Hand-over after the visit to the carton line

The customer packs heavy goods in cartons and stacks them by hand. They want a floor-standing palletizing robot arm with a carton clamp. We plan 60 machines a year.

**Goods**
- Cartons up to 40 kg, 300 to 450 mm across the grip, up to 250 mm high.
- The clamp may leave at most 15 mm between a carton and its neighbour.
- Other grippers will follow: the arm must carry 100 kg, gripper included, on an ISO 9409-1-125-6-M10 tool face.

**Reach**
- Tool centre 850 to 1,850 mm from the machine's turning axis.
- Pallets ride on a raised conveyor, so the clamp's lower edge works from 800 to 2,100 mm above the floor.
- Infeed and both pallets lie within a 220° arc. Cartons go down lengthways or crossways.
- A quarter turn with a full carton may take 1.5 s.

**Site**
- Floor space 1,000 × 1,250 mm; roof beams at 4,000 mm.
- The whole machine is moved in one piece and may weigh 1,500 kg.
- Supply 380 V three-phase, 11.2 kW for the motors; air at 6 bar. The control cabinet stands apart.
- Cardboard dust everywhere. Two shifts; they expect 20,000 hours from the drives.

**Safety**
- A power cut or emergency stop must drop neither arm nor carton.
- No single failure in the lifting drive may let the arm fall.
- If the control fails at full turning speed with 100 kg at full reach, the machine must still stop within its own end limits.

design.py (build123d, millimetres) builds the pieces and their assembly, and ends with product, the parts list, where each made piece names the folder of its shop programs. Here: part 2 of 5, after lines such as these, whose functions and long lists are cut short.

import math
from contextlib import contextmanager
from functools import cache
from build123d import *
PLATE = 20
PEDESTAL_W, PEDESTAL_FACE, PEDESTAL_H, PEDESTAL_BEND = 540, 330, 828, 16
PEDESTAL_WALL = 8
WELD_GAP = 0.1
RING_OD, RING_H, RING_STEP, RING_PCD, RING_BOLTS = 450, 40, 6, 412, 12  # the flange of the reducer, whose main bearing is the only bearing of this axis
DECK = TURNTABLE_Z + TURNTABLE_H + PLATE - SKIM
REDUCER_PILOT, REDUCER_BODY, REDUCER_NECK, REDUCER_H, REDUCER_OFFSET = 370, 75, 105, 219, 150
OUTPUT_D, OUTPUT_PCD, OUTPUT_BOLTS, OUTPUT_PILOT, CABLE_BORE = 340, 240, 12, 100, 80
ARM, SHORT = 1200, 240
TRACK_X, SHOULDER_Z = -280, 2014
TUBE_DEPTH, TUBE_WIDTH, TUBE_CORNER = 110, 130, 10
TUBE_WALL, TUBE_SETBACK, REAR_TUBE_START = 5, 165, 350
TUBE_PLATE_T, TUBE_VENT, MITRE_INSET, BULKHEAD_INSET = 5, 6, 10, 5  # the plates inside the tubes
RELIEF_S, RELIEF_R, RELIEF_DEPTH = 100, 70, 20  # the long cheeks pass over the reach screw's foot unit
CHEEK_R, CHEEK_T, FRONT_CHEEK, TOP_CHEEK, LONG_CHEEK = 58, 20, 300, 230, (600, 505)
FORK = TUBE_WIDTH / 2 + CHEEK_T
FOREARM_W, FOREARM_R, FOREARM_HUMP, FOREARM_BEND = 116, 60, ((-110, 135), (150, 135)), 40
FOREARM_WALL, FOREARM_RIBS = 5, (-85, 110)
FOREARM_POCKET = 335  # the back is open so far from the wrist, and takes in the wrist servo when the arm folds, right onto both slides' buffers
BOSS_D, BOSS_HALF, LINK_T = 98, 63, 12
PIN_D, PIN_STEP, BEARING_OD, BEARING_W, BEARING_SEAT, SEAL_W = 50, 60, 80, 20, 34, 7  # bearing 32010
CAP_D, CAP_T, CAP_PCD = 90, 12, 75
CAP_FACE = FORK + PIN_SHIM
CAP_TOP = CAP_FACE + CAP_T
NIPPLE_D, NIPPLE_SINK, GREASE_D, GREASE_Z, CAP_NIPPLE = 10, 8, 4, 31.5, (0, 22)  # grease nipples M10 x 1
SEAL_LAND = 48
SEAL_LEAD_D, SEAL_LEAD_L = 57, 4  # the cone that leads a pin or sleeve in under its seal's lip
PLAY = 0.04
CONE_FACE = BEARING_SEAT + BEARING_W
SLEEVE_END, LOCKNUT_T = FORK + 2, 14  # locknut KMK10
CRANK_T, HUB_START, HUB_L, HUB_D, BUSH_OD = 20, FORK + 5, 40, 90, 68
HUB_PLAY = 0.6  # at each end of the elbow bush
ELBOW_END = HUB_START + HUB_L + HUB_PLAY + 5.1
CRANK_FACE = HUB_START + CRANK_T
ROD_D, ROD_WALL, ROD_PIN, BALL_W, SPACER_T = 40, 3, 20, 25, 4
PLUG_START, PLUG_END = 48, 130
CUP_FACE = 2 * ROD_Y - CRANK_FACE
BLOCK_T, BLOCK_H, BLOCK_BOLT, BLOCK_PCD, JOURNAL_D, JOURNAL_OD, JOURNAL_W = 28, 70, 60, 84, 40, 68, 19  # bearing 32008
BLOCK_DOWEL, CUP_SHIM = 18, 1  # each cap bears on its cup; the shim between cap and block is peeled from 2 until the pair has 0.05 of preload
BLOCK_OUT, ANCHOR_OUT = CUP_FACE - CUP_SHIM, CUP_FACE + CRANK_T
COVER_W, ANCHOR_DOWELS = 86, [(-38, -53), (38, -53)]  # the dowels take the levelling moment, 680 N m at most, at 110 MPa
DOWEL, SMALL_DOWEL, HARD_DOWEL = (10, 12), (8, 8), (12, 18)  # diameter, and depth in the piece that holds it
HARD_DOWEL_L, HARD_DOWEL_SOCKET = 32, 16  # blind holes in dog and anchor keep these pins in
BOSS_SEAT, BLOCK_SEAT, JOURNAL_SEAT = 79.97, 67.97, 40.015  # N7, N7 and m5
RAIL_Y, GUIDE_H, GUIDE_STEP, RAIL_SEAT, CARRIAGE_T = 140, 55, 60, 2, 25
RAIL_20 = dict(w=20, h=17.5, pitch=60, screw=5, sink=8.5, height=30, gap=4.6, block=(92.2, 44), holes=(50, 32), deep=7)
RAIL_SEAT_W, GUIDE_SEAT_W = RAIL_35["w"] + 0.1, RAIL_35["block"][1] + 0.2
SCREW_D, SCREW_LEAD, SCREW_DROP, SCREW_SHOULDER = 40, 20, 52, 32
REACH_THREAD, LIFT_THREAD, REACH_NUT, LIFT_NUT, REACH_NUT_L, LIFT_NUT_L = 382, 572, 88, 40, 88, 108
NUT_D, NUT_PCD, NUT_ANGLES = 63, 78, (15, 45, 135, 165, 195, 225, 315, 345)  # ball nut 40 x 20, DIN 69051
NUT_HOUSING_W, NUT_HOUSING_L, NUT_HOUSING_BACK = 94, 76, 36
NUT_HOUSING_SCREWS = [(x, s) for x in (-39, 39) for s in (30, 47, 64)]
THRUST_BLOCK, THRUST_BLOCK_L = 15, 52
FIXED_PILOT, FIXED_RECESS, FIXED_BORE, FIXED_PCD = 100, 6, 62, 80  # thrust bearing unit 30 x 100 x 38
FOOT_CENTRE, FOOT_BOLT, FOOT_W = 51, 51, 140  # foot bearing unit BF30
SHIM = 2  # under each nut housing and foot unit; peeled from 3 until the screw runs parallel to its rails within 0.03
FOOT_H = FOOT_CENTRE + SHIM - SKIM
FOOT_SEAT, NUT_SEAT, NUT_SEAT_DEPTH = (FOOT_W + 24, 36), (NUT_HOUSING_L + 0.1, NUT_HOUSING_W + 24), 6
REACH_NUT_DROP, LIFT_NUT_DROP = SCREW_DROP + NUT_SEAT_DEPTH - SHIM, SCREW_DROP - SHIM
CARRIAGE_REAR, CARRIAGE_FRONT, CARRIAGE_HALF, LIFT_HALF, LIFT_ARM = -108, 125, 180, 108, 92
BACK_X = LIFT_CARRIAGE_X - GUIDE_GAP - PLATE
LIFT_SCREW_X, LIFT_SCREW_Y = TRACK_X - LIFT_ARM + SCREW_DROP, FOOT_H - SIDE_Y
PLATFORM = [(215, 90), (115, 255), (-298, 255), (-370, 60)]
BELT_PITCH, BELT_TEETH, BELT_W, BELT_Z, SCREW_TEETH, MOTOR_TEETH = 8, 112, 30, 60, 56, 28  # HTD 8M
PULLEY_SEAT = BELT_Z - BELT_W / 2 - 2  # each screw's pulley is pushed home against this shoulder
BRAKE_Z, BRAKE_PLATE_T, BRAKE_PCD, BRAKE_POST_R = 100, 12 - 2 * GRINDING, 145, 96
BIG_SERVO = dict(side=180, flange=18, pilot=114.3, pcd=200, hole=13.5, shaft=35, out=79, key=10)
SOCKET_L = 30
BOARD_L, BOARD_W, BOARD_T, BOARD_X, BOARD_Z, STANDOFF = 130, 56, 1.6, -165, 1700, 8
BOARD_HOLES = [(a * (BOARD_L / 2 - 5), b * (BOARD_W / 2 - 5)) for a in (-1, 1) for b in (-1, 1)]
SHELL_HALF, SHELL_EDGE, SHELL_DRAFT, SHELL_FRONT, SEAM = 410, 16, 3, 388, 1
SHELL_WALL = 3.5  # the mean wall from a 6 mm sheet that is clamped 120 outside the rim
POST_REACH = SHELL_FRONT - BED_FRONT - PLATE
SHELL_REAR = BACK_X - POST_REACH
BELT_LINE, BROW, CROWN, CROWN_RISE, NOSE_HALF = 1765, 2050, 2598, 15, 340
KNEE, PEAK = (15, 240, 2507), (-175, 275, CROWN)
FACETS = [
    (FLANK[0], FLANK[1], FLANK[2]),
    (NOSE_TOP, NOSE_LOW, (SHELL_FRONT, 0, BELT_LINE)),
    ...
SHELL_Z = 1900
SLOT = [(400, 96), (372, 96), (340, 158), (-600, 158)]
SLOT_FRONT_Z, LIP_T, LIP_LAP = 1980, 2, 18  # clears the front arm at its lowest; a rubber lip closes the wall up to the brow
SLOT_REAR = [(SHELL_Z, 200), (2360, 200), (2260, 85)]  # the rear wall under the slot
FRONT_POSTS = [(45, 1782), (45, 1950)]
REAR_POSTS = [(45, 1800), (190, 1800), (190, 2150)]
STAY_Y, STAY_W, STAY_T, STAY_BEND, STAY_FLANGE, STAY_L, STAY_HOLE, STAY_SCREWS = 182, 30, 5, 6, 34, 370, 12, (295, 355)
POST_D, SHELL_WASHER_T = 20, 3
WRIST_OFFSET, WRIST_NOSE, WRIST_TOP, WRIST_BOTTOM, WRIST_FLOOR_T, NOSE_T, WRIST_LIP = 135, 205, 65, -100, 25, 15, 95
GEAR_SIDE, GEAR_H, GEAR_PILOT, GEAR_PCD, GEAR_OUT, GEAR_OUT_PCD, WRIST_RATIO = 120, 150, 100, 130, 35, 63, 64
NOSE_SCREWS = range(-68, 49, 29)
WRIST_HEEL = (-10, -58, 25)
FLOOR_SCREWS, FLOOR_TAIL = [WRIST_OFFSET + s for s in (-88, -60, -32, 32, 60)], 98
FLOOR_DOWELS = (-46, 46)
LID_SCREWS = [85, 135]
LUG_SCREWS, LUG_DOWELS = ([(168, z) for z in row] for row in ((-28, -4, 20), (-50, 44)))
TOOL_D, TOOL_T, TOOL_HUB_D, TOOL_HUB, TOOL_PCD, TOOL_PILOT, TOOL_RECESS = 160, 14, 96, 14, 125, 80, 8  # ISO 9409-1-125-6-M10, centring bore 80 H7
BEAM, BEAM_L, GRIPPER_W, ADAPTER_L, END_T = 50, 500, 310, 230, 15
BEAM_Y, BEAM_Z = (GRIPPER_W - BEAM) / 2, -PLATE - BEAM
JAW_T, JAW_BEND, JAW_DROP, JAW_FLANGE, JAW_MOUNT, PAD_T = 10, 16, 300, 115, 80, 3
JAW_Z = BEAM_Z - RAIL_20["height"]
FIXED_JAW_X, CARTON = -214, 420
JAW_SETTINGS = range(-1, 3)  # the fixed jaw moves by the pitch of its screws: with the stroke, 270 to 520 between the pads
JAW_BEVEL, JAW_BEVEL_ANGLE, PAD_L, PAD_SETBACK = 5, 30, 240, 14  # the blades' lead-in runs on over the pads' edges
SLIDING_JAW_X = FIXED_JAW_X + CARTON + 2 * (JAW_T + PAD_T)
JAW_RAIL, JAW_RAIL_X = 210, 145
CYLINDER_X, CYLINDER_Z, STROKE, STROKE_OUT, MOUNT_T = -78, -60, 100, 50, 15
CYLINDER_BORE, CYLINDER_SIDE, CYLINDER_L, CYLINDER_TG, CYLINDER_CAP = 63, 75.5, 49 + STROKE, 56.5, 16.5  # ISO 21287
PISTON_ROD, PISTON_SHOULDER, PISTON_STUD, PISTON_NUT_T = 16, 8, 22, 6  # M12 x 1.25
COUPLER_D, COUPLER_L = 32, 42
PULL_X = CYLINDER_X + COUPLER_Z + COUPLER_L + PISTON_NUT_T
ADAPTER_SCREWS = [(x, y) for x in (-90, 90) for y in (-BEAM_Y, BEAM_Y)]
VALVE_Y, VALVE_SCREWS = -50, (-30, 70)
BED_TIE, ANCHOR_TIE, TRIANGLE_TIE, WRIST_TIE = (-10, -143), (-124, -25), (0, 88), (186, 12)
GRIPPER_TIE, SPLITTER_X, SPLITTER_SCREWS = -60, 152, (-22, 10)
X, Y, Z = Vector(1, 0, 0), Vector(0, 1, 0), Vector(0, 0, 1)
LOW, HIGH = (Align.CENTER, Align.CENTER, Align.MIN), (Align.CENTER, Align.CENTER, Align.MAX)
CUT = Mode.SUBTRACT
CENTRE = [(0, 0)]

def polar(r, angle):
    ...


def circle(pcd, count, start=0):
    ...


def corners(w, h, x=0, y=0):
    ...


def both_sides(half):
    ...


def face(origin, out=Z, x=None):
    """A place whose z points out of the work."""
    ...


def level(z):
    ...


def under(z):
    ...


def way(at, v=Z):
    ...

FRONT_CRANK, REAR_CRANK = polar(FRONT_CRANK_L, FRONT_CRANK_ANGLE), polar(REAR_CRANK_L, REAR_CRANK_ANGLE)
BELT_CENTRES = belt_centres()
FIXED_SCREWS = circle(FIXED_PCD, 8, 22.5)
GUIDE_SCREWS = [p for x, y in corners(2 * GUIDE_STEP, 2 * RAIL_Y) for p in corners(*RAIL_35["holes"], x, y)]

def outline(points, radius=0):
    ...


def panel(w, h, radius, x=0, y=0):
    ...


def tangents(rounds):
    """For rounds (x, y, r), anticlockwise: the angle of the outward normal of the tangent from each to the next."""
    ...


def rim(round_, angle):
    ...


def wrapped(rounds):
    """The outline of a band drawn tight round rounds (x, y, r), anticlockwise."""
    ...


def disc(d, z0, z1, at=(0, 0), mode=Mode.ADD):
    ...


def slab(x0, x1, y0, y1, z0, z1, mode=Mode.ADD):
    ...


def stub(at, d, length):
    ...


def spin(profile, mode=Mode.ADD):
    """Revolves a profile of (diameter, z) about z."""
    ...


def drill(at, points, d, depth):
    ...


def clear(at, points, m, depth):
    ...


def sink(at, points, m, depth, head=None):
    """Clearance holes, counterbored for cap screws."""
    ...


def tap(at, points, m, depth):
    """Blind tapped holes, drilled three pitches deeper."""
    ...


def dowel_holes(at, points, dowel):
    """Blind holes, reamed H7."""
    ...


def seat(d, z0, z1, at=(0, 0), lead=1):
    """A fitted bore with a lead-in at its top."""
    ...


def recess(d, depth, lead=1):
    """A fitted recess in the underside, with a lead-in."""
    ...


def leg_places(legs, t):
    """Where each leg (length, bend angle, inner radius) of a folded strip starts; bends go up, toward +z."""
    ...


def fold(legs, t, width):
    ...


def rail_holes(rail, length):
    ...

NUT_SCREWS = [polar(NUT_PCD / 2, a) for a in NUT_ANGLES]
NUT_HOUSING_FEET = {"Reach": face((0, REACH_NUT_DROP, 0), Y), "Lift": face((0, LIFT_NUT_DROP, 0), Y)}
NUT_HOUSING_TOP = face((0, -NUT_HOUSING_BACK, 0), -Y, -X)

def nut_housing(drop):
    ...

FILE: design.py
def make_reach_nut_housing():
    with BuildPart() as part:
        nut_housing(REACH_NUT_DROP)
        tap(NUT_HOUSING_FEET["Reach"], NUT_HOUSING_SCREWS, 8, 18)
    return part.part


def make_lift_nut_housing():
    with BuildPart() as part:
        nut_housing(LIFT_NUT_DROP)
        drill(NUT_HOUSING_TOP, NUT_HOUSING_SCREWS, 9.5, LIFT_NUT_DROP + NUT_HOUSING_BACK)
    return part.part


BLOCK_BOLTS, BLOCK_DOWELS = (corners(2 * s, 2 * BLOCK_OUT - BLOCK_T) for s in (BLOCK_BOLT, BLOCK_DOWEL))
REACH_NUT_SCREWS = [(REACH_NUT - s, y) for y, s in NUT_HOUSING_SCREWS]
REACH_NUT_SEAT = panel(*NUT_SEAT, 10, REACH_NUT - NUT_HOUSING_L / 2)  # its ends take the thrust; sideways the housing finds the screw before it is tightened
GUIDE_EDGE = RAIL_Y + GUIDE_SEAT_W / 2
REACH_SEATS, LIFT_SEATS = ([(-GUIDE_EDGE, w - GUIDE_EDGE), (GUIDE_EDGE - w, GUIDE_EDGE)] for w in (GUIDE_SEAT_W + 8, GUIDE_SEAT_W))


def make_reach_carriage():  # the notch clears pivot A
    top = level(CARRIAGE_T)
    with BuildPart() as part:
        extrude(outline(both_sides([(CARRIAGE_FRONT, 105), (105, CARRIAGE_HALF), (CARRIAGE_REAR, CARRIAGE_HALF), (CARRIAGE_REAR, 104), (-55, 104)]), 8), CARRIAGE_T)
        sink(top, GUIDE_SCREWS + REACH_NUT_SCREWS, 8, CARRIAGE_T)
        drill(top, BLOCK_BOLTS, 12, CARRIAGE_T)
        drill(top, BLOCK_DOWELS, DOWEL[0], CARRIAGE_T)
        extrude(REACH_NUT_SEAT, NUT_SEAT_DEPTH, mode=CUT)
        for y0, y1 in REACH_SEATS:
            slab(CARRIAGE_REAR, CARRIAGE_FRONT, y0, y1, 0, RAIL_SEAT, CUT)
    return part.part


def make_lift_carriage():
    top, ear = level(CARRIAGE_T), LIFT_SCREW_Y - NUT_HOUSING_W / 2 - 2
    with BuildPart() as part:
        extrude(outline([(-CARRIAGE_HALF, -LIFT_HALF), (CARRIAGE_HALF, -LIFT_HALF), (CARRIAGE_HALF, LIFT_HALF), (98, LIFT_HALF), (98, 25), (-98, 25), (-98, LIFT_HALF),
                         (-CARRIAGE_HALF, LIFT_HALF), (ear, 50), (ear, -65)], 8), CARRIAGE_T)
        sink(top, [(y, x) for x, y in GUIDE_SCREWS], 8, CARRIAGE_T)
        drill(top, [(LIFT_SCREW_Y + y, LIFT_NUT - s) for y, s in NUT_HOUSING_SCREWS], 8, CARRIAGE_T)
        for x0, x1 in LIFT_SEATS:
            slab(x0, x1, -LIFT_HALF, LIFT_HALF, 0, RAIL_SEAT, CUT)
    return part.part


def make_thrust_block():  # the lift nut's housing bears on it
    with BuildPart() as part:
        Box(THRUST_BLOCK_L, THRUST_BLOCK, THRUST_BLOCK)
    return part.part


BOSS_HOLE = BOSS_D + 0.2


def make_lift_lug():
    with BuildPart() as part:
        extrude(wrapped([(0, 0, FOREARM_R), (-LIFT_ARM - 10, 0, 5), (-LIFT_ARM - 10, 8 - LIFT_HALF, 5)]), LINK_T)
        slab(-LIFT_ARM - 20, -LIFT_ARM, -LIFT_HALF, LIFT_HALF, 0, LINK_T, CUT)
        disc(BOSS_HOLE, 0, LINK_T, mode=CUT)
    return part.part


BLOCK_FOOT = 30


def make_shoulder_block():
    foot, sole = BLOCK_FOOT - BLOCK_H, face((0, -BLOCK_H, BLOCK_T / 2), -Y)
    with BuildPart() as part:
        extrude(outline([(y, x) for x, y in both_sides([(-BLOCK_H - 5, 73), (foot, 73), (foot, 45), (30, 45), (45, 30)])], 4), BLOCK_T)
        split(bisect_by=Plane(sole), keep=Keep.BOTTOM)  # milled, and the datum of the bore
        dowel_holes(sole, [(-BLOCK_DOWEL, 0), (BLOCK_DOWEL, 0)], DOWEL)
        seat(BLOCK_SEAT, 0, BLOCK_T)
        tap(level(BLOCK_T), circle(BLOCK_PCD, 4, 45), 8, 18)
        dowel_holes(level(BLOCK_T), ANCHOR_DOWELS, HARD_DOWEL)
        clear(face((0, foot, BLOCK_T / 2), Y), [(-BLOCK_BOLT, 0), (BLOCK_BOLT, 0)], 12, BLOCK_FOOT)
    return part.part


def cap_holes():
    disc(JOURNAL_OD - 8, CRANK_T - 2, CRANK_T, mode=CUT)  # clears the inner ring
    clear(level(CRANK_T), circle(BLOCK_PCD, 4, 45), 8, CRANK_T)
    disc(NIPPLE_D, 0, CRANK_T, CAP_NIPPLE, CUT)


def make_shoulder_cap():
    with BuildPart() as part:
        extrude(panel(COVER_W, COVER_W, 14), CRANK_T)
        cap_holes()
    return part.part


def make_rod_anchor():  # closes the far shoulder block and carries the lower rod
    with BuildPart() as part:
        extrude(wrapped([*[(*p, 15) for p in ANCHOR_DOWELS], (30, 30, 13), (*REAR_CRANK, 26), (*ANCHOR_TIE, 14)]), CRANK_T)
        cap_holes()
        drill(level(CRANK_T), ANCHOR_DOWELS, HARD_DOWEL[0], HARD_DOWEL_SOCKET)
        disc(ROD_PIN, 0, CRANK_T, REAR_CRANK, CUT)
        disc(8, 0, CRANK_T, ANCHOR_TIE, CUT)
    return part.part


# ---- Arms
def arm_tube(start, end, mitred_start):
    """A length of hollow section along x; mitred ends clear the neighbouring link."""
    extrude(Plane.YZ * panel(TUBE_DEPTH, TUBE_WIDTH, TUBE_CORNER), end + TUBE_DEPTH)
    extrude(Plane.YZ * panel(TUBE_DEPTH - 2 * TUBE_WALL, TUBE_WIDTH - 2 * TUBE_WALL, TUBE_CORNER - TUBE_WALL), end + TUBE_DEPTH, mode=CUT)
    m, s = TUBE_DEPTH, TUBE_DEPTH * mitred_start
    extrude(outline([(start - s, -m), (end - m, -m), (end + m, m), (start + s, m)]), TUBE_WIDTH, both=True, mode=Mode.INTERSECT)


def make_front_tube():
    with BuildPart() as part:
        arm_tube(TUBE_SETBACK, ARM - TUBE_SETBACK, True)
    return part.part


def make_rear_tube():
    with BuildPart() as part:
        arm_tube(REAR_TUBE_START, ARM + SHORT - TUBE_SETBACK, False)
    return part.part


TUBE_INSIDE = (TUBE_DEPTH - 2 * (TUBE_WALL + WELD_GAP), TUBE_WIDTH - 2 * (TUBE_WALL + WELD_GAP))


def tube_plate(mitre):
    """A vented plate that fills the tube at this angle, and is MIG welded all round from the tube's mouth."""
    stretch, (depth, width) = 1 / math.cos(math.radians(mitre)), TUBE_INSIDE
    extrude(panel(depth * stretch - TUBE_PLATE_T * math.tan(math.radians(mitre)), width, round((TUBE_CORNER - TUBE_WALL) * stretch)), TUBE_PLATE_T)
    disc(TUBE_VENT, 0, TUBE_PLATE_T, mode=CUT)


def make_tube_bulkhead():  # keeps the tube square where a fork twists it
    with BuildPart() as part:
        tube_plate(0)
    return part.part


def make_mitre_plate():  # shuts a mitred end and ties its cheeks together
    with BuildPart() as part:
        tube_plate(45)
    return part.part


def pin_eye(x=0):
    seat(PIN_STEP, 0, CHEEK_T, (x, 0))
    drill(Pos(x, 0, CHEEK_T), circle(CAP_PCD, 4, 45), 6, CHEEK_T)


def cheek(lower, upper):
    extrude(outline([(0, -CHEEK_R), (lower, -CHEEK_R), (upper, CHEEK_R), (0, CHEEK_R)]), CHEEK_T)
    disc(2 * CHEEK_R, 0, CHEEK_T)
    pin_eye()


def make_front_cheek():
    with BuildPart() as part:
        cheek(FRONT_CHEEK, FRONT_CHEEK)
    return part.part


def make_top_cheek():
    with BuildPart() as part:
        cheek(TOP_CHEEK, TOP_CHEEK)
    return part.part


def make_long_cheek():
    with BuildPart() as part:
        cheek(*LONG_CHEEK)
        pin_eye(SHORT)
        disc(2 * RELIEF_R, 0, CHEEK_T, (RELIEF_S, RELIEF_DEPTH - CHEEK_R - RELIEF_R), CUT)
    return part.part


BOSS = both_sides([(BOSS_D, BOSS_HALF - 1), (BOSS_D - 2, BOSS_HALF), (BOSS_SEAT + 2, BOSS_HALF), (BOSS_SEAT, BOSS_HALF - 1), (BOSS_SEAT, BEARING_SEAT), (BEARING_OD - 8, BEARING_SEAT)])


def make_bearing_boss():
    with BuildPart() as part:
        spin(BOSS)
    return part.part


def make_link_plate():
    with BuildPart() as part:
        extrude(wrapped([(0, 0, FOREARM_R), (SHORT, 0, FOREARM_R)]), LINK_T)
        drill(level(LINK_T), [(0, 0), (SHORT, 0)], BOSS_HOLE, LINK_T)
    return part.part


HUMP_R = FOREARM_BEND + FOREARM_WALL
FOREARM_ROUNDS = [(-SHORT, 0, FOREARM_R), (ARM, 0, FOREARM_R), *[(s, m - HUMP_R, HUMP_R) for s, m in reversed(FOREARM_HUMP)]]
FOREARM_NORMALS = tangents(FOREARM_ROUNDS)
FOREARM_RUNS = [(rim(a, n) - rim(b, n)).length for a, b, n in zip(FOREARM_ROUNDS, FOREARM_ROUNDS[1:] + FOREARM_ROUNDS[:1], FOREARM_NORMALS)]
FOREARM_TURNS = [(FOREARM_NORMALS[(k + 1) % 4] - FOREARM_NORMALS[k]) % 360 for k in range(4)]
FOREARM_INSIDE, FOREARM_LAP = FOREARM_W - 2 * FOREARM_WALL, 40
# The belly is rolled round the wrist end and the back round the tail.
BELLY_LEGS = [(FOREARM_RUNS[0] - FOREARM_LAP, FOREARM_TURNS[0], FOREARM_R - FOREARM_WALL), (FOREARM_LAP - WELD_GAP, 0, 0)]
BACK_LEGS = [(FOREARM_RUNS[1] - FOREARM_POCKET, FOREARM_TURNS[1], FOREARM_BEND), (FOREARM_RUNS[2], FOREARM_TURNS[2], FOREARM_BEND),
             (FOREARM_RUNS[3], FOREARM_TURNS[3], FOREARM_R - FOREARM_WALL), (FOREARM_LAP - WELD_GAP, 0, 0)]


def make_forearm_side():
    with BuildPart() as part:
        extrude(wrapped(FOREARM_ROUNDS), FOREARM_WALL)
        drill(level(FOREARM_WALL), [(-SHORT, 0), (0, 0), (ARM, 0)], BOSS_HOLE, FOREARM_WALL)
    return part.part


def make_forearm_belly():
    with BuildPart() as part:
        fold(BELLY_LEGS, FOREARM_WALL, FOREARM_INSIDE)
    return part.part


def make_forearm_back():
    with BuildPart() as part:
        fold(BACK_LEGS, FOREARM_WALL, FOREARM_INSIDE)
    return part.part


def make_forearm_rib():
    high = FOREARM_HUMP[0][1] + FOREARM_R - 2 * FOREARM_WALL
    with BuildPart() as part:
        extrude(panel(high, FOREARM_INSIDE, 10), FOREARM_WALL)
        extrude(panel(100, 50, 24), FOREARM_WALL, mode=CUT)
    return part.part


BULKHEAD_S = FOREARM_POCKET + 10
BULKHEAD_H = (FOREARM_R - FOREARM_WALL) * (1 + 1 / math.sin(math.radians(FOREARM_NORMALS[1]))) + BULKHEAD_S / math.tan(math.radians(FOREARM_NORMALS[1]))


def make_forearm_bulkhead():  # shuts the box behind the servo's pocket
    with BuildPart() as part:
        extrude(panel(BULKHEAD_H, FOREARM_INSIDE, 4), FOREARM_WALL)
        disc(26, 0, FOREARM_WALL, mode=CUT)  # vent
    return part.part


def pin_profile(nut, head=None, tail=None):
    """A pivot pin from its cap (+z) to its M50 x 1.5 end; the locknut bears at -nut."""
    top, end = CAP_TOP, -nut - LOCKNUT_T
    return [*(head or [(0, top)]), (CAP_D - 3, top), (CAP_D, top - 1.5), (CAP_D, CAP_FACE), (PIN_STEP - PLAY, CAP_FACE), (PIN_STEP - PLAY, CONE_FACE + SEAL_LEAD_L), (SEAL_LEAD_D, CONE_FACE),
            (PIN_D, CONE_FACE), (PIN_D, -nut + 7), (PIN_D - 2.4, -nut + 7), (PIN_D - 2.4, -nut + 3), (PIN_D, -nut + 3), (PIN_D, end + 1), (SEAL_LAND, end), *(tail or [(0, end)])]


def journal(side):
    """The end of the shoulder pin that runs in a block, from the seal's land outward."""
    shoulder, end = side * (CUP_FACE - JOURNAL_W), side * (CUP_FACE - 0.5)
    return [(SEAL_LAND, shoulder - side), (SEAL_LAND - 2, shoulder), (JOURNAL_SEAT, shoulder), (JOURNAL_SEAT, end - side), (JOURNAL_D - 2, end), (0, end)]


PIVOT_PIN, ELBOW_PIN, SHOULDER_PIN = pin_profile(SLEEVE_END), pin_profile(ELBOW_END), pin_profile(SLEEVE_END, [*journal(1)[::-1], (SEAL_LAND, CAP_TOP)], journal(-1))
SLEEVE_NOSE = [(PIN_D + PLAY, 0.5), (PIN_D + 1, 0), (SEAL_LEAD_D, 0), (PIN_STEP - PLAY, SEAL_LEAD_L)]
PIVOT_SLEEVE = [*SLEEVE_NOSE, (PIN_STEP - PLAY, SLEEVE_END - CONE_FACE), (PIN_D + PLAY, SLEEVE_END - CONE_FACE)]
ELBOW_SLEEVE = [*SLEEVE_NOSE, (PIN_STEP - PLAY, ELBOW_END - CONE_FACE - 5), (78, ELBOW_END - CONE_FACE - 5), (78, ELBOW_END - CONE_FACE), (PIN_D + PLAY, ELBOW_END - CONE_FACE)]


def pin(profile, grease_way=NIPPLE_D - 1):
    """The grease way runs from the cap's end to the room between the bearings."""
    spin(profile)
    sink(level(CAP_TOP), circle(CAP_PCD, 4, 45), 6, CAP_T)
    disc(grease_way, GREASE_Z - 2.5, profile[0][1], mode=CUT)
    drill(face((0, PIN_D / 2, GREASE_Z), Y), CENTRE, GREASE_D, PIN_D / 2)


def nipple_seat():
    """Sunk, so that the rods pass over the nipple; its thread also takes a puller."""
    drill(level(CAP_TOP), CENTRE, 26, NIPPLE_SINK)
    drill(level(CAP_TOP), CENTRE, NIPPLE_D, NIPPLE_SINK + 15)


def make_pivot_pin():
    with BuildPart() as part:
        pin(PIVOT_PIN)
        nipple_seat()
    return part.part


def make_elbow_pin():
    with BuildPart() as part:
        pin(ELBOW_PIN)
        nipple_seat()
    return part.part


def make_shoulder_pin():
    with BuildPart() as part:
        pin(SHOULDER_PIN, 15)
    return part.part


def make_pivot_sleeve():
    with BuildPart() as part:
        spin(PIVOT_SLEEVE)
    return part.part


def make_elbow_sleeve():
    with BuildPart() as part:
        spin(ELBOW_SLEEVE)
    return part.part


# ---- Levelling linkage
TRIANGLE_HUB = [(BUSH_OD + 2, 0), (HUB_D - 2, 0), (HUB_D, 1), (HUB_D, HUB_L - 1), (HUB_D - 2, HUB_L), (BUSH_OD + 2, HUB_L), (BUSH_OD, HUB_L - 1), (BUSH_OD, 1)]
PLUG_L = PLUG_END - PLUG_START
ROD_PLUG = [(0, 42), (18.5, 42), (18.5, 36), (ROD_PIN, 36), (ROD_PIN, 0), (28, 0), (30, 1), (30, PLUG_L - 20), (ROD_D, PLUG_L - 8), (ROD_D, PLUG_L),
            (ROD_D - 2 * ROD_WALL - 0.2, PLUG_L), (ROD_D - 2 * ROD_WALL - 0.2, PLUG_L + 23), (ROD_D - 2 * ROD_WALL - 3, PLUG_L + 25), (0, PLUG_L + 25)]
ROD_PIN_L = BALL_W + SPACER_T + CRANK_T
ROD_PIN_PROFILE = [(0, 10), (28, 10), (30, 9), (30, 0), (ROD_PIN - 0.02, 0), (ROD_PIN - 0.02, -BALL_W), (17.6, -BALL_W), (17.6, -BALL_W - 4), (ROD_PIN - 0.02, -BALL_W - 4),
                   (ROD_PIN - 0.02, 1.2 - ROD_PIN_L), (17.6, -ROD_PIN_L), (0, -ROD_PIN_L)]
ROD_PIN_FLATS = 24
ROD_SPACER = [(ROD_PIN + 0.5, 0), (27, 0), (27, SPACER_T), (ROD_PIN + 0.5, SPACER_T)]


def make_triangle():
    with BuildPart() as part:
        extrude(wrapped([(0, 0, CHEEK_R), (*FRONT_CRANK, 27), (*REAR_CRANK, 27)]), CRANK_T)
        disc(HUB_D + 0.2, 0, CRANK_T, mode=CUT)
        drill(level(CRANK_T), [FRONT_CRANK, REAR_CRANK], ROD_PIN, CRANK_T)
        disc(8, 0, CRANK_T, TRIANGLE_TIE, CUT)
    return part.part


def make_triangle_hub():
    with BuildPart() as part:
        spin(TRIANGLE_HUB)
    return part.part


def make_rod_tube():
    with BuildPart() as part:
        disc(ROD_D, 0, ARM - 2 * PLUG_END)
        disc(ROD_D - 2 * ROD_WALL, 0, ARM - 2 * PLUG_END, mode=CUT)
    return part.part


def make_rod_plug():
    with BuildPart() as part:
        spin(ROD_PLUG)
    return part.part


def make_rod_pin():  # set with thread-locking compound
    with BuildPart() as part:
        spin(ROD_PIN_PROFILE)
        for side in (-1, 1):
            slab(-15, 15, side * ROD_PIN_FLATS / 2, side * 16, 2, 10, CUT)
    return part.part


def make_rod_spacer():
    with BuildPart() as part:
        spin(ROD_SPACER)
    return part.part


# ---- Wrist
WRIST_FLOOR_SCREWS = [(x, WRIST_BOTTOM + WRIST_FLOOR_T / 2) for x in FLOOR_SCREWS]
WRIST_DOWELS = [(WRIST_OFFSET + s, WRIST_BOTTOM + WRIST_FLOOR_T / 2) for s in FLOOR_DOWELS]

def wrist_side():
    extrude(wrapped([(0, 0, CHEEK_R), WRIST_HEEL, (WRIST_OFFSET - FLOOR_TAIL, WRIST_BOTTOM + 30, 30), (WRIST_NOSE + 5, WRIST_BOTTOM + 5, 5), (WRIST_NOSE + 5, WRIST_TOP - 5, 5), (35, WRIST_TOP - 30, 30)]), CHEEK_T)
    slab(WRIST_NOSE, WRIST_NOSE + 20, WRIST_BOTTOM, WRIST_TOP, 0, CHEEK_T, CUT)
    clear(level(CHEEK_T), WRIST_FLOOR_SCREWS, 8, CHEEK_T)
    drill(level(CHEEK_T), WRIST_DOWELS, SMALL_DOWEL[0], CHEEK_T)
    tap(face((WRIST_NOSE, 0, CHEEK_T / 2), X), [(z, 0) for z in NOSE_SCREWS], 8, 18)
    tap(face((0, WRIST_TOP, CHEEK_T / 2), Y), [(x, 0) for x in LID_SCREWS], 8, 18)


def make_wrist_near_side():
    with BuildPart() as part:
        wrist_side()
        pin_eye()
    return part.part


def make_wrist_far_side():
    with BuildPart() as part:
        wrist_side()
        seat(PIN_STEP, 0, CHEEK_T)
        drill(level(CHEEK_T), LUG_SCREWS, 10, CHEEK_T)
        drill(level(CHEEK_T), LUG_DOWELS, DOWEL[0], CHEEK_T)
    return part.part


def make_wrist_floor():
    with BuildPart() as part:
        slab(-FLOOR_TAIL, WRIST_NOSE - WRIST_OFFSET, -TUBE_WIDTH / 2, TUBE_WIDTH / 2, 0, WRIST_FLOOR_T)
        seat(GEAR_PILOT, 0, WRIST_FLOOR_T)
        sink(under(0), circle(GEAR_PCD, 4, 45), 8, WRIST_FLOOR_T)
        for side in (-1, 1):
            edge = face((0, side * TUBE_WIDTH / 2, WRIST_FLOOR_T / 2), side * Y)
            tap(edge, [(x - WRIST_OFFSET, 0) for x in FLOOR_SCREWS], 8, 12)
            dowel_holes(edge, [(s, 0) for s in FLOOR_DOWELS], SMALL_DOWEL)
    return part.part


NOSE_HOLES = [(side * (FORK - CHEEK_T / 2), z) for side in (-1, 1) for z in NOSE_SCREWS]
LID_HOLES = [(x, side * (FORK - CHEEK_T / 2)) for side in (-1, 1) for x in LID_SCREWS]


def make_wrist_nose():
    with BuildPart() as part:
        extrude(panel(2 * FORK + 6, WRIST_TOP - WRIST_BOTTOM, 5, 0, (WRIST_TOP + WRIST_BOTTOM) / 2), NOSE_T)
        clear(level(NOSE_T), NOSE_HOLES, 8, NOSE_T)
    return part.part


def make_wrist_lid():
    front, inner = WRIST_NOSE + NOSE_T, GEAR_SIDE / 2 + 4
    with BuildPart() as part:
        extrude(outline([(40, -WRIST_LIP), (front, -WRIST_LIP), (front, FORK - 1), (40, FORK - 1), (40, inner), (WRIST_OFFSET + inner, inner), (WRIST_OFFSET + inner, -inner), (40, -inner)], 6), PLATE)
        sink(level(PLATE), LID_HOLES, 8, PLATE)
    return part.part


def make_wrist_lug():
    with BuildPart() as part:
        extrude(wrapped([(168, -42, 26), (*FRONT_CRANK, 23)]), CRANK_FACE - FORK)
        disc(ROD_PIN, 0, CRANK_FACE - FORK, FRONT_CRANK, CUT)
        disc(8, 0, CRANK_FACE - FORK, WRIST_TIE, CUT)
        clear(level(CRANK_FACE - FORK), LUG_SCREWS, 10, CRANK_FACE - FORK)
        drill(level(CRANK_FACE - FORK), LUG_DOWELS, DOWEL[0], CRANK_FACE - FORK)
    return part.part


TOOL_H = TOOL_T + TOOL_HUB
TOOL_FLANGE = [(0, 0), (TOOL_D - 2, 0), (TOOL_D, 1), (TOOL_D, TOOL_T - 1), (TOOL_D - 2, TOOL_T), (TOOL_HUB_D, TOOL_T),
               (TOOL_HUB_D, TOOL_H - 1), (TOOL_HUB_D - 2, TOOL_H), (40 - PLAY, TOOL_H), (40 - PLAY, TOOL_H + 3), (38, TOOL_H + 4), (0, TOOL_H + 4)]
TOOL_DOWEL = (TOOL_PCD / 2, 0)


def make_tool_flange():
    with BuildPart() as part:
        spin(TOOL_FLANGE)
        recess(TOOL_PILOT, TOOL_RECESS)
        sink(under(TOOL_RECESS), circle(GEAR_OUT_PCD, 6), 8, TOOL_H - TOOL_RECESS)
        drill(level(TOOL_T), [*circle(TOOL_PCD, 6, 30), TOOL_DOWEL], 10, TOOL_T)
    return part.part


# ---- Gripper
MOUNT_SCREWS = [(CYLINDER_X + MOUNT_T / 2, y) for y in (-56, 56)]
JAW_CORNER = JAW_BEND + JAW_T
JAW_LEGS = [(JAW_FLANGE - JAW_CORNER, 90, JAW_BEND), (JAW_DROP - JAW_CORNER, 0, 0)]
JAW_W = GRIPPER_W + 6
JAW_TIP, JAW_BEVEL_L = leg_places(JAW_LEGS, JAW_T)[1] * Pos(JAW_LEGS[1][0], 0, JAW_T), JAW_BEVEL / math.tan(math.radians(JAW_BEVEL_ANGLE))
JAW_SCREWS = [p for y in (-BEAM_Y, BEAM_Y) for p in corners(*RAIL_20["holes"], JAW_FLANGE - JAW_MOUNT, JAW_W / 2 + y)]
PULL_L, PULL_W, PULL_H = 142, 30, 60  # narrow, to leave the way to the flange screws free
PULL_BOLTS = (PULL_L - 44, PULL_L - 14)
PULL_SCREWS = [(PULL_X + s - SLIDING_JAW_X + JAW_FLANGE, JAW_W / 2) for s in PULL_BOLTS]
TOE_SCREWS = (-120, 0, 120)
TOE_W, TOE_H, SPACER_L = 35, 25, 80
SPACER_SCREWS = sorted({p for k in JAW_SETTINGS for p in corners(*RAIL_20["holes"], FIXED_JAW_X + JAW_MOUNT + k * RAIL_20["holes"][0])})
CENTRING_RING = [(66, -PLATE), (TOOL_PILOT - 2, -PLATE), (TOOL_PILOT + 0.06, 1 - PLATE), (TOOL_PILOT + 0.06, -1), (TOOL_PILOT - 0.03, -0.5), (TOOL_PILOT - 0.03, 6), (TOOL_PILOT - 2, 7), (66, 7)]


def make_centring_ring():  # pressed flush into the adapter plate; its spigot fits the bore of ISO 9409-1-125-6-M10
    with BuildPart() as part:
        spin(CENTRING_RING)
    return part.part


def make_adapter_plate():
    with BuildPart() as part:
        extrude(panel(ADAPTER_L, GRIPPER_W, 8), -PLATE)
        seat(TOOL_PILOT, -PLATE, 0)
        sink(under(-PLATE), circle(TOOL_PCD, 6, 30), 10, PLATE)
        drill(level(0), [TOOL_DOWEL], 10, PLATE)
        clear(level(0), ADAPTER_SCREWS, 8, PLATE)
        sink(level(0), MOUNT_SCREWS, 8, PLATE)
    return part.part


BEAM_SECTION = [(y, z) for z, y in both_sides([(BEAM / 2, BEAM / 2), (4, BEAM / 2), (4, BEAM / 2 - 8), (-4, BEAM / 2 - 8), (-4, BEAM / 2), (-BEAM / 2, BEAM / 2)])]


def make_gripper_beam():
    with BuildPart() as part:
        extrude(Plane.YZ * outline(BEAM_SECTION), BEAM_L / 2, both=True)
        tap(level(BEAM / 2), [(x, 0) for x, y in ADAPTER_SCREWS if y > 0], 8, 18)
        tap(under(-BEAM / 2), [(JAW_RAIL_X + s, 0) for s in rail_holes(RAIL_20, JAW_RAIL)], 5, 12)
        tap(under(-BEAM / 2), SPACER_SCREWS, 5, 12)
        tap(level(BEAM / 2), [(-SPLITTER_X - s, 0) for s in SPLITTER_SCREWS], 5, 12)
        for side in (-1, 1):
            tap(face((side * BEAM_L / 2, 0, 0), side * X), CENTRE, 8, 20)
    return part.part


END_TIE = face((GRIPPER_TIE, BEAM / 2, END_T / 2), Y)


def make_end_plate():
    with BuildPart() as part:
        extrude(panel(GRIPPER_W, BEAM, 3), END_T)
        clear(level(END_T), [(-BEAM_Y, 0), (BEAM_Y, 0)], 8, END_T)
        drill(level(END_T), [(VALVE_Y + y, 0) for y in VALVE_SCREWS], 5, END_T)
        tap(END_TIE, CENTRE, 8, 14)
    return part.part


def bent_jaw():
    fold(JAW_LEGS, JAW_T, JAW_W)
    extrude(JAW_TIP * (Plane.XZ * outline([(0, 0), (0, -JAW_BEVEL), (-JAW_BEVEL_L, 0)])), JAW_W, both=True, mode=CUT)
    clear(level(JAW_T), JAW_SCREWS, 5, JAW_T)


def make_fixed_jaw():  # steel, so that it bends only about 1.3 toward the stack; trued after bending until its lower edge leans 0 to 1 inward
    with BuildPart() as part:
        bent_jaw()
    return part.part


def make_jaw():
    with BuildPart() as part:
        bent_jaw()
        clear(level(JAW_T), PULL_SCREWS, 8, JAW_T)
        drill(leg_places(JAW_LEGS, JAW_T)[1] * level(JAW_T), [(JAW_LEGS[1][0] - TOE_H / 2, JAW_W / 2 + y) for y in TOE_SCREWS], 6, JAW_T)
    return part.part


def make_jaw_pad():
    with BuildPart() as part:
        extrude(panel(PAD_L, 300, 10), PAD_T)
    return part.part


def make_jaw_toe():  # stiffens the lower edge of the sliding jaw, on the free side of the stack
    with BuildPart() as part:
        slab(-TOE_H / 2, TOE_H / 2, -JAW_W / 2, JAW_W / 2, 0, TOE_W)
        clear(level(TOE_W), [(0, y) for y in TOE_SCREWS], 6, TOE_W)
    return part.part


def make_jaw_spacer():
    with BuildPart() as part:
        slab(-SPACER_L / 2, SPACER_L / 2, -BEAM / 2, BEAM / 2, 0, RAIL_20["height"])
        clear(level(RAIL_20["height"]), corners(*RAIL_20["holes"]), 5, RAIL_20["height"])
    return part.part


def make_cylinder_mount():
    top = -PLATE - CYLINDER_Z
    with BuildPart() as part:
        extrude(outline([(-66, top), (-66, 10), (-42, -39), (42, -39), (66, 10), (66, top)]), MOUNT_T)
        disc(COUPLER_D + 4, 0, MOUNT_T, mode=CUT)
        sink(level(MOUNT_T), corners(CYLINDER_TG, CYLINDER_TG), 8, MOUNT_T)
        tap(face((0, top, MOUNT_T / 2), Y), [(y, 0) for _, y in MOUNT_SCREWS], 8, 18)
    return part.part


def make_pull_block():
    low = JAW_Z - CYLINDER_Z
    with BuildPart() as part:
        slab(-PULL_W / 2, PULL_W / 2, low, low + PULL_H, 0, PULL_L)
        disc(12, 0, PISTON_STUD, mode=CUT)  # M12 x 1.25, for the floating joint
        disc(10.8, 0, PISTON_STUD + 4, mode=CUT)
        tap(face((0, low, 0), -Y), [(0, s) for s in PULL_BOLTS], 8, 18)
    return part.part


SHELL_FRAME = face((0, 0, SHELL_Z), -Y)


@cache
def shell_body(inset):
    """The near half of the housing as a solid, inset from its outside; z runs out from the seam."""
    with BuildPart() as core:
        slab(-900, 900, -900, 900, -100, 900)
        for facet in FACETS:
            a, b, c = (Vector(x, z - SHELL_Z, y) for x, y, z in facet)
            out = (b - a).cross(c - a).normalized()
            out *= math.copysign(1, out.dot(a))
            split(bisect_by=Plane(a - out * SHELL_EDGE, z_dir=out), keep=Keep.BOTTOM)
    return offset(core.part, SHELL_EDGE - inset, kind=Kind.ARC)


def shell_openings():
    """The slot for the arms and the opening round the platform."""
    with BuildPart() as cutter:
        extrude(level(SLOT_FRONT_Z) * outline(both_sides(SLOT)), 700)
        extrude(Plane.YZ.offset(TRACK_X) * outline([(y, z) for z, y in both_sides(SLOT_REAR)]), -400, mode=CUT)
        extrude(level(DECK - PLATE) * outline(both_sides([(x + math.copysign(4, x), y + 4) for x, y in PLATFORM])), 60)
    return SHELL_FRAME.inverse() * cutter.part


@cache
def make_near_shell():
    outside, inside, openings = shell_body(0), shell_body(SHELL_WALL), shell_openings()
    with BuildPart() as part:
        add(outside)
        add(inside, mode=CUT)
        split(bisect_by=Plane.XY.offset(SEAM))
        add(openings, mode=CUT)
        for at in shell_fixings(-1):
            drill(SHELL_FRAME.inverse() * at * level(SHELL_WALL + 1), CENTRE, 11, SHELL_WALL + 2)
    return part.part


def make_far_shell():
    near = make_near_shell()
    with BuildPart() as part:
        mirror(near, Plane.YZ)
    return part.part


def post_tips(side):
    """Where the posts meet the inside of a shell, square to its drafted wall."""
    c, s = polar(1, SHELL_DRAFT)
    walls = [(1, SHELL_FRONT, p) for p in FRONT_POSTS] + [(-1, SHELL_REAR, p) for p in REAR_POSTS]
    return [face((x - k * y * s / c, side * y, z), (k * c, side * s, 0), Vector(-k * s, side * c, 0)) * level(-SHELL_WALL) for k, x, (y, z) in walls]


def post_length(y):
    c, s = polar(1, SHELL_DRAFT)
    return (POST_REACH - y * s / c) / c - SHELL_WALL


def post_feet(posts, z0):
    """Where the posts stand on their plate, from its middle and from the height z0."""
    return [(side * (y - polar(post_length(y) + SHELL_WALL, SHELL_DRAFT)[1]), z - z0) for side in (-1, 1) for y, z in posts]


def stay_tip(side):
    """Where a stay meets the inside of a shell's crown."""
    return face((BACK_X + STAY_BEND + STAY_FLANGE - STAY_HOLE, side * STAY_Y, CROWN + CROWN_RISE * (1 - STAY_Y / PEAK[1])), Vector(0, side * CROWN_RISE, PEAK[1]).normalized(), -X) * level(-SHELL_WALL)


def stay_foot(side):
    """The back plate under a stay's leg; x runs down the leg."""
    return stay_tip(side) * face((STAY_FLANGE + STAY_BEND - STAY_HOLE, 0, -STAY_BEND - STAY_T), X, -Z)


def shell_fixings(side):
    return [*post_tips(side), stay_tip(side)]


STAY_LEGS = [(STAY_FLANGE, 90, STAY_BEND), (STAY_L, 0, 0)]


def make_shell_stay():
    with BuildPart() as part:
        fold(STAY_LEGS, STAY_T, STAY_W)
        disc(6, 0, STAY_T, (STAY_HOLE, STAY_W / 2), CUT)
        clear(leg_places(STAY_LEGS, STAY_T)[1] * level(STAY_T), [(s, STAY_W / 2) for s in STAY_SCREWS], 6, STAY_T)
    return part.part


LIP_W, LIP_H = SLOT[0][1] - 3, BROW - 10 - SLOT_FRONT_Z + LIP_LAP


def make_slot_lip():  # the front arm folds it over when it reaches far and low
    with BuildPart() as part:
        extrude(panel(LIP_W, LIP_H, 2), LIP_T)
    return part.part


def post(y):
    foot = level(-post_length(y)) * Rot(0, -SHELL_DRAFT, 0)
    disc(POST_D, -post_length(y) - 2, 0)
    split(bisect_by=Plane(foot))
    tap(foot * under(0), CENTRE, 8, 18)
    tap(level(0), CENTRE, 6, 16)


def make_shell_post():
    with BuildPart() as part:
        post(FRONT_POSTS[0][0])
    return part.part


def make_upper_shell_post():
    with BuildPart() as part:
        post(REAR_POSTS[1][0])
    return part.part


# ---- Electrics
def make_junction_board():
    with BuildPart() as part:
        slab(-BOARD_L / 2, BOARD_L / 2, -BOARD_W / 2, BOARD_W / 2, 0, BOARD_T)
        drill(level(BOARD_T), BOARD_HOLES, 3.2, BOARD_T)
    return part.part


TIE_BAR_T, TIE_BAR_L, TIE_PITCH = 5, PEDESTAL_W - 2 * PEDESTAL_WALL, 35
EARTH_X = 205


def make_tie_bar():  # the cables in the pedestal are tied to these
    with BuildPart() as part:
        slab(-TIE_BAR_L / 2, TIE_BAR_L / 2, -15, 15, 0, TIE_BAR_T)
        drill(level(TIE_BAR_T), [((k + 0.5) * TIE_PITCH, 0) for k in range(-5, 5)], 10, TIE_BAR_T)
        disc(6, 0, TIE_BAR_T, (EARTH_X, 0), CUT)
    return part.part


# ---- Bought units, drawn to their outer sizes
def servo_case(size, length, sockets):
    side, flange, cap = size["side"], size["flange"], 0.25 * length
    with BuildPart() as part:
        extrude(panel(side, side, side / 12), cap - length)
        for x, y in circle(size["pcd"] + side / 4, 4, 45):  # corners relieved for the screws
            extrude(level(-flange) * panel(side / 3, side / 3, side / 14, x, y), -length, mode=CUT)
        extrude(level(cap - length) * panel(0.7 * side, 0.7 * side, side / 6), -cap)  # over brake and encoder
        disc(size["pilot"] - PLAY, 0, 3)
        for root, out, d in sockets:
            with Locations(root):
                Box(d + 7, 2 * (abs(root[1]) - side / 2), d + 7)
            stub(face(root, out), d, SOCKET_L)
        drill(level(0), circle(size["pcd"], 4, 45), size["hole"], flange)
        disc(size["shaft"] + 0.1, 10 - length, 3, mode=CUT)
        disc(side / 2 + 1, cap + 9.9 - length, -flange + 0.1, mode=CUT)
    return part.part


def servo_rotor(size, length):
    with BuildPart() as part:
        disc(size["shaft"], 11 - length, size["out"])
        chamfer(part.edges().sort_by(Axis.Z)[-1], 1)
        disc(size["side"] / 2, 10 - 0.75 * length, -size["flange"])
        slab(0, size["shaft"] / 2 + 3, -size["key"] / 2, size["key"] / 2, 0.3 * size["out"], size["out"] - 3)
    return part.part


def keyed_bore(d, key, z0, z1):
    disc(d, z0, z1, mode=CUT)
    slab(0, d / 2 + 3.3, -key / 2, key / 2, z0, z1, CUT)


REDUCER_MOTOR = Pos(REDUCER_OFFSET, 0, -REDUCER_H)


def reducer_output(gap=0):
    """The outside of the output, from its face down past the main bearing to the centre gear."""
    return [(OUTPUT_D + 2 * gap, RING_H + RING_STEP), (OUTPUT_D + 2 * gap, 30 + gap),
            *[(d + 2 * gap, z) for d, z in ((364, 30 + gap), (364, 8 - gap), (300, 8 - gap), (300, -60 - gap), (170, -60 - gap), (170, -168 - gap))]]


def make_waist_reducer_case():
    motor = (REDUCER_OFFSET, 0)
    with BuildPart() as part:
        spin([(0, -REDUCER_NECK), (200, -REDUCER_NECK), (200, -REDUCER_BODY), (REDUCER_PILOT - 4, -REDUCER_BODY), (REDUCER_PILOT - 4, -PLATE), (REDUCER_PILOT - PLAY, 4 - PLATE),
              (REDUCER_PILOT - PLAY, 0), (RING_OD, 0), (RING_OD, RING_H - 3), (RING_OD - 6, RING_H), (0, RING_H)])
        extrude(level(-REDUCER_NECK) * wrapped([(0, 0, 100), (REDUCER_OFFSET + 75, -75, 15), (REDUCER_OFFSET + 75, 75, 15)]), REDUCER_NECK - REDUCER_H)
        spin([(0, RING_H + RING_STEP), *reducer_output(0.05), (CABLE_BORE, -169), (CABLE_BORE, -REDUCER_H), (0, -REDUCER_H)], CUT)
        disc(60.1, -REDUCER_H, 55 - REDUCER_H, motor, CUT)
        disc(131, 54.95 - REDUCER_H, 82.05 - REDUCER_H, motor, CUT)
        disc(BIG_SERVO["pilot"], -REDUCER_H, 4 - REDUCER_H, motor, CUT)
        clear(level(RING_H), circle(RING_PCD, RING_BOLTS, 15), 16, RING_H)
        drill(REDUCER_MOTOR * under(0), circle(BIG_SERVO["pcd"], 4, 45), 12, 22)
    return part.part


def make_waist_reducer_output():
    top = RING_H + RING_STEP
    with BuildPart() as part:
        spin([(CABLE_BORE, top + 8), (OUTPUT_PILOT - 2, top + 8), (OUTPUT_PILOT - PLAY, top + 7), (OUTPUT_PILOT - PLAY, top), *reducer_output(), (CABLE_BORE, -168)])
        drill(level(top), circle(OUTPUT_PCD, OUTPUT_BOLTS), 16, 32)
    return part.part


def make_waist_reducer_input():
    with BuildPart() as part:
        disc(60, 6, 55)
        disc(129, 55, 82)
        keyed_bore(BIG_SERVO["shaft"], BIG_SERVO["key"], 6, 82)
    return part.part


def nipple_head(at):
    """The cone head of DIN 71412."""
    revolve(at * (Plane.XZ * outline([(0, -1), (2.4, -1), (2.4, 4), (3.25, 5.2), (3.25, 6), (2, 7.5), (0, 7.5)])), Axis(at.position, way(at)))


GREASE_NIPPLE_D = 10  # thread, major diameter
GREASE_NIPPLE_DEEP = 5.5  # length of the thread
GREASE_NIPPLE_AF = 11  # hexagon, across flats
GREASE_NIPPLE_BODY = 3  # height of the hexagon
GREASE_NIPPLE_ANGLE = 0  # the head's lean from the thread's axis
GREASE_NIPPLE_Z = 3  # height at which the head's axis leaves the thread's
GREASE_NIPPLE_OUT = 0  # along the head's axis to its foot
GREASE_NIPPLE_HEAD = 6.5  # diameter of the head's bead, which the coupler grips


def make_grease_nipple_nipple():
    lean = math.radians(GREASE_NIPPLE_ANGLE)
    along = (math.sin(lean), 0, math.cos(lean))
    with BuildPart() as nipple:
        Cylinder(GREASE_NIPPLE_D / 2, GREASE_NIPPLE_DEEP, align=(Align.CENTER, Align.CENTER, Align.MAX))
        chamfer(nipple.edges().group_by(Axis.Z)[0], 0.6)
        with BuildSketch():
            RegularPolygon(GREASE_NIPPLE_AF / 2, 6, major_radius=False, rotation=30)  # a flat faces +x
        extrude(amount=GREASE_NIPPLE_BODY)
        with BuildSketch(Plane(origin=(0, 0, GREASE_NIPPLE_Z), x_dir=(along[2], 0, -along[0]), z_dir=(0, -1, 0))):  # half the head
            f = GREASE_NIPPLE_OUT
            Polygon((0, 0), (3, 0), (3, f), (2.45, f + 1.4), (2.45, f + 2.8), (GREASE_NIPPLE_HEAD / 2, f + 3.8), (GREASE_NIPPLE_HEAD / 2, f + 4.9), (1.6, f + 7.5), (0, f + 7.5), align=None)
        revolve(axis=Axis((0, 0, GREASE_NIPPLE_Z), along))
        with Locations(Plane(origin=(0, 0, GREASE_NIPPLE_Z), x_dir=(along[2], 0, -along[0]), z_dir=along).offset(GREASE_NIPPLE_OUT + 7.5)):
            Cylinder(1, 1, mode=Mode.SUBTRACT)
            with Locations((0, 0, -0.9)):
                Sphere(0.9)  # the ball that closes it
        with Locations((0, 0, -GREASE_NIPPLE_DEEP)):
            Cylinder(1.25, GREASE_NIPPLE_DEEP + GREASE_NIPPLE_Z, align=(Align.CENTER, Align.CENTER, Align.MIN), mode=Mode.SUBTRACT)
    return nipple.part


def rail_section(rail, grow=0):
    w, h = rail["w"] / 2 + grow, rail["h"]
    return Plane.YZ * outline([(y, z) for z, y in both_sides([(0, w), (0.35 * h, w), (0.48 * h, w - 0.13 * h), (0.6 * h, w - 0.13 * h), (0.73 * h, w), (h + grow, w)])])


def guide_rail(rail, length):
    with BuildPart() as part:
        extrude(rail_section(rail), length / 2, both=True)
        sink(level(rail["h"]), [(s, 0) for s in rail_holes(rail, length)], rail["screw"], rail["h"], rail["sink"])
    return part.part


def guide_block(rail):
    length, width = rail["block"]
    with BuildPart() as part:
        slab(-0.36 * length, 0.36 * length, -width / 2, width / 2, rail["gap"], rail["height"])
        slab(-length / 2, length / 2, 1 - width / 2, width / 2 - 1, rail["gap"], rail["height"] - 2)  # ball returns and wipers
        nipple_head(face((0.43 * length, width / 2 - 1, 0.7 * rail["height"]), Y))
        extrude(rail_section(rail, 0.04), length / 2, both=True, mode=CUT)
        drill(level(rail["height"]), corners(*rail["holes"]), rail["screw"], rail["deep"])
    return part.part


KEY_L, PULLEY_KEY_Z, BRAKE_KEY_Z = 28, 76, BRAKE_Z + BRAKE_PLATE_T + 16


def key_shape():
    return Plane.YZ * wrapped([(0, 4 - KEY_L / 2, 4), (0, KEY_L / 2 - 4, 4)])


def ball_screw(thread, keys):
    """Ends machined to order; z = 0 is the inner face of the motor plate."""
    end = -SCREW_SHOULDER - thread
    with BuildPart() as part:
        spin([(0, end - 20), (28, end - 20), (30.01, end - 19), (30.01, end), (SCREW_D, end), (SCREW_D, -SCREW_SHOULDER), (30, -SCREW_SHOULDER), (30, PULLEY_SEAT), (25, PULLEY_SEAT),
              (25, keys[-1] + 17), (23, keys[-1] + 18), (0, keys[-1] + 18)])
        for z in keys:
            extrude(Pos(8.5, 0, z) * key_shape(), 7, mode=CUT)
    return part.part


def make_key():
    with BuildPart() as part:
        extrude(key_shape(), 7)
    return part.part


def ball_nut(length):
    with BuildPart() as part:
        disc(93, 0, 14)
        slab(-50, 50, -35, 35, 0, 14, Mode.INTERSECT)
        nipple_head(face((46.5, 0, 7), X))
        disc(NUT_D - 0.02, 14 - length, 0)
        disc(SCREW_D + 0.1, 14 - length, 14, mode=CUT)
        clear(level(14), NUT_SCREWS, 8, 14)
    return part.part


def make_fixed_unit_housing():
    with BuildPart() as part:
        disc(FIXED_PILOT - 0.02, -SCREW_SHOULDER, FIXED_RECESS)
        disc(49, -SCREW_SHOULDER, FIXED_RECESS, mode=CUT)
        disc(60.1, -26.05, 0.05, mode=CUT)
        sink(under(-SCREW_SHOULDER), FIXED_SCREWS, 8, SCREW_SHOULDER + FIXED_RECESS)
    return part.part


def make_fixed_unit_rings():
    with BuildPart() as part:
        spin([(30, -SCREW_SHOULDER), (47, -SCREW_SHOULDER), (47, -26), (60, -26), (60, 0), (47, 0), (47, 32), (30, 32)])
    return part.part


FOOT_TOP = face((0, 27, 0), Y)


def make_foot_unit_housing():
    with BuildPart() as part:
        extrude(outline([(y, x) for x, y in both_sides([(-FOOT_CENTRE, FOOT_W / 2), (27, FOOT_W / 2), (27, 38), (38, 38)])]), 16, both=True)
        disc(54, -16, 16, mode=CUT)
        disc(62.1, -8.5, 8.5, mode=CUT)
        sink(FOOT_TOP, [(-FOOT_BOLT, 0), (FOOT_BOLT, 0)], 12, FOOT_H + 27)
    return part.part


def make_foot_shim():
    with BuildPart() as part:
        Box(FOOT_W, 32, SHIM, align=LOW)
        drill(level(SHIM), [(-FOOT_BOLT, 0), (FOOT_BOLT, 0)], 14, SHIM)
    return part.part


def ring(bore, od, width):
    with BuildPart() as part:
        spin([(bore, 0), (od, 0), (od, width), (bore, width)])
    return part.part


def locknut(d, od, t):
    with BuildPart() as part:
        spin([(d, 0), (od - 8, 0), (od, 2), (od, t), (d, t)])
        with PolarLocations(od / 2, 4):
            Box(5, 6, 2 * t, mode=CUT)
    return part.part


BELT_LAND, BELT_BACK, TOOTH_INSET, TOOTH_R = 0.686, 1.554, 1.4, 2.5  # HTD 8M, from the pitch line
HUB_SCREW_Z = 26


def pulley(teeth, bore, key, hub_side, flanges=(), holes=0):
    """Centred on its belt; the set screw in the hub bears on the key."""
    d = teeth * BELT_PITCH / math.pi
    with BuildPart() as part:
        with BuildSketch():
            Circle(d / 2 - BELT_LAND)
            with PolarLocations(d / 2 - TOOTH_INSET, teeth):
                Circle(TOOTH_R + 0.15, mode=CUT)
        extrude(amount=BELT_W / 2 + 2, both=True)
        for side in flanges:
            disc(d + 7, side * (BELT_W / 2 + 2), side * (BELT_W / 2 + 4))
        disc(bore + 24, 0, hub_side * (HUB_SCREW_Z + 7))
        keyed_bore(bore, key, -40, 40)
        if holes:
            drill(level(BELT_W), circle(110, holes, 180 / holes), 16, 2 * BELT_W)
        drill(face((bore / 2 + 12, 0, hub_side * HUB_SCREW_Z), X), CENTRE, 8, 10)
    return part.part


def make_belt():
    r1, r2 = (n * BELT_PITCH / math.tau for n in (SCREW_TEETH, MOTOR_TEETH))
    normal = math.acos((r1 - r2) / BELT_CENTRES)
    wrap, run, teeth = r1 * (math.pi - normal), BELT_CENTRES * math.sin(normal), []
    for k in range(BELT_TEETH // 2 + 1):
        s = k * BELT_PITCH
        along = min(max(s - wrap, 0), run) / run
        angle = math.pi - min(s, wrap) / r1 - max(s - wrap - run, 0) / r2
        x, y = polar(r1 + (r2 - r1) * along - TOOTH_INSET, math.degrees(angle))
        teeth.append((x + along * BELT_CENTRES, y))
    with BuildPart() as part:
        extrude(wrapped([(0, 0, r1 + BELT_BACK), (BELT_CENTRES, 0, r2 + BELT_BACK)]), BELT_W / 2, both=True)
        extrude(wrapped([(0, 0, r1 - BELT_LAND), (BELT_CENTRES, 0, r2 - BELT_LAND)]), BELT_W / 2, both=True, mode=CUT)
        with Locations(*teeth, *[(x, -y) for x, y in teeth[1:-1]]):
            Cylinder(TOOTH_R, BELT_W)
    return part.part


BRAKE_D, BRAKE_H = 165, 66
BRAKE_SOCKET = Rot(0, 0, -45) * face((-BRAKE_D / 2 - 10, -20, 38), -Y)


def make_brake_body():
    with BuildPart() as part:
        spin([(126, 0), (BRAKE_D, 0), (BRAKE_D, BRAKE_H - 3), (BRAKE_D - 6, BRAKE_H), (50, BRAKE_H), (50, 11.05), (126, 11.05)])
        with Locations(BRAKE_SOCKET * level(-20)):
            Box(24, 20, 20)
        stub(BRAKE_SOCKET * level(-10), 12, 10)
        clear(level(BRAKE_H), circle(BRAKE_PCD, 3, 35), 8, BRAKE_H)
    return part.part


def make_brake_disc():
    with BuildPart() as part:
        disc(124, 0.05, 11)
        disc(42, 11, 30)
        keyed_bore(25, 8, 0, 30)
    return part.part


def taper_cup(bore, od, width):
    mid = (bore + od) / 2
    with BuildPart() as part:
        spin([(mid + 4.1, 0), (od - 2, 0), (od, 1), (od, 0.78 * width), (mid + 11.1, 0.78 * width)])
    return part.part


def taper_cone(bore, od, width):
    """The inner ring with its rollers as one cone."""
    mid = (bore + od) / 2
    with BuildPart() as part:
        spin([(bore, 0), (mid + 4, 0), (mid + 11, 0.78 * width), (mid - 3, 0.9 * width), (mid - 3, width), (bore + 2, width), (bore, width - 1)])
    return part.part


def lip_seal(bore, od):
    with BuildPart() as part:
        spin([(od + 0.2, 0), (od + 0.2, SEAL_W), (bore + 3, SEAL_W), (bore, 3), (bore, 2), (bore + 4, 2), (bore + 6, SEAL_W - 2), (od - 4, SEAL_W - 2), (od - 4, 0)])
    return part.part


def make_elbow_bush():
    with BuildPart() as part:
        spin([(PIN_STEP + 0.03, FORK + HUB_PLAY - HUB_START), (80, FORK + HUB_PLAY - HUB_START), (80, 0), (BUSH_OD + 0.05, 0), (BUSH_OD + 0.05, HUB_L + 0.1), (PIN_STEP + 0.03, HUB_L + 0.1)])
    return part.part


def make_rod_end():
    with BuildPart() as part:
        disc(50, -9, 9)
        slab(0, 31, -10, 10, -9, 9)
        stub(face((31, 0, 0), X), ROD_PIN, 47)
        Sphere(17.5, mode=CUT)
    return part.part


def make_rod_end_ball():
    with BuildPart() as part:
        Sphere(17.46)
        disc(40, -BALL_W / 2, BALL_W / 2, mode=Mode.INTERSECT)
        disc(ROD_PIN, -BALL_W, BALL_W, mode=CUT)
    return part.part


EYE_BOLT_D = 16  # thread, major diameter
EYE_BOLT_PITCH = 2  # thread pitch
EYE_BOLT_L = 27  # thread length below the collar
EYE_BOLT_COLLAR = 35  # collar diameter
EYE_BOLT_E = 12  # collar height
EYE_BOLT_OUTER = 63  # ring, outer diameter
EYE_BOLT_INNER = 35  # ring, inner diameter
EYE_BOLT_H = 62  # from the seat to the ring's top
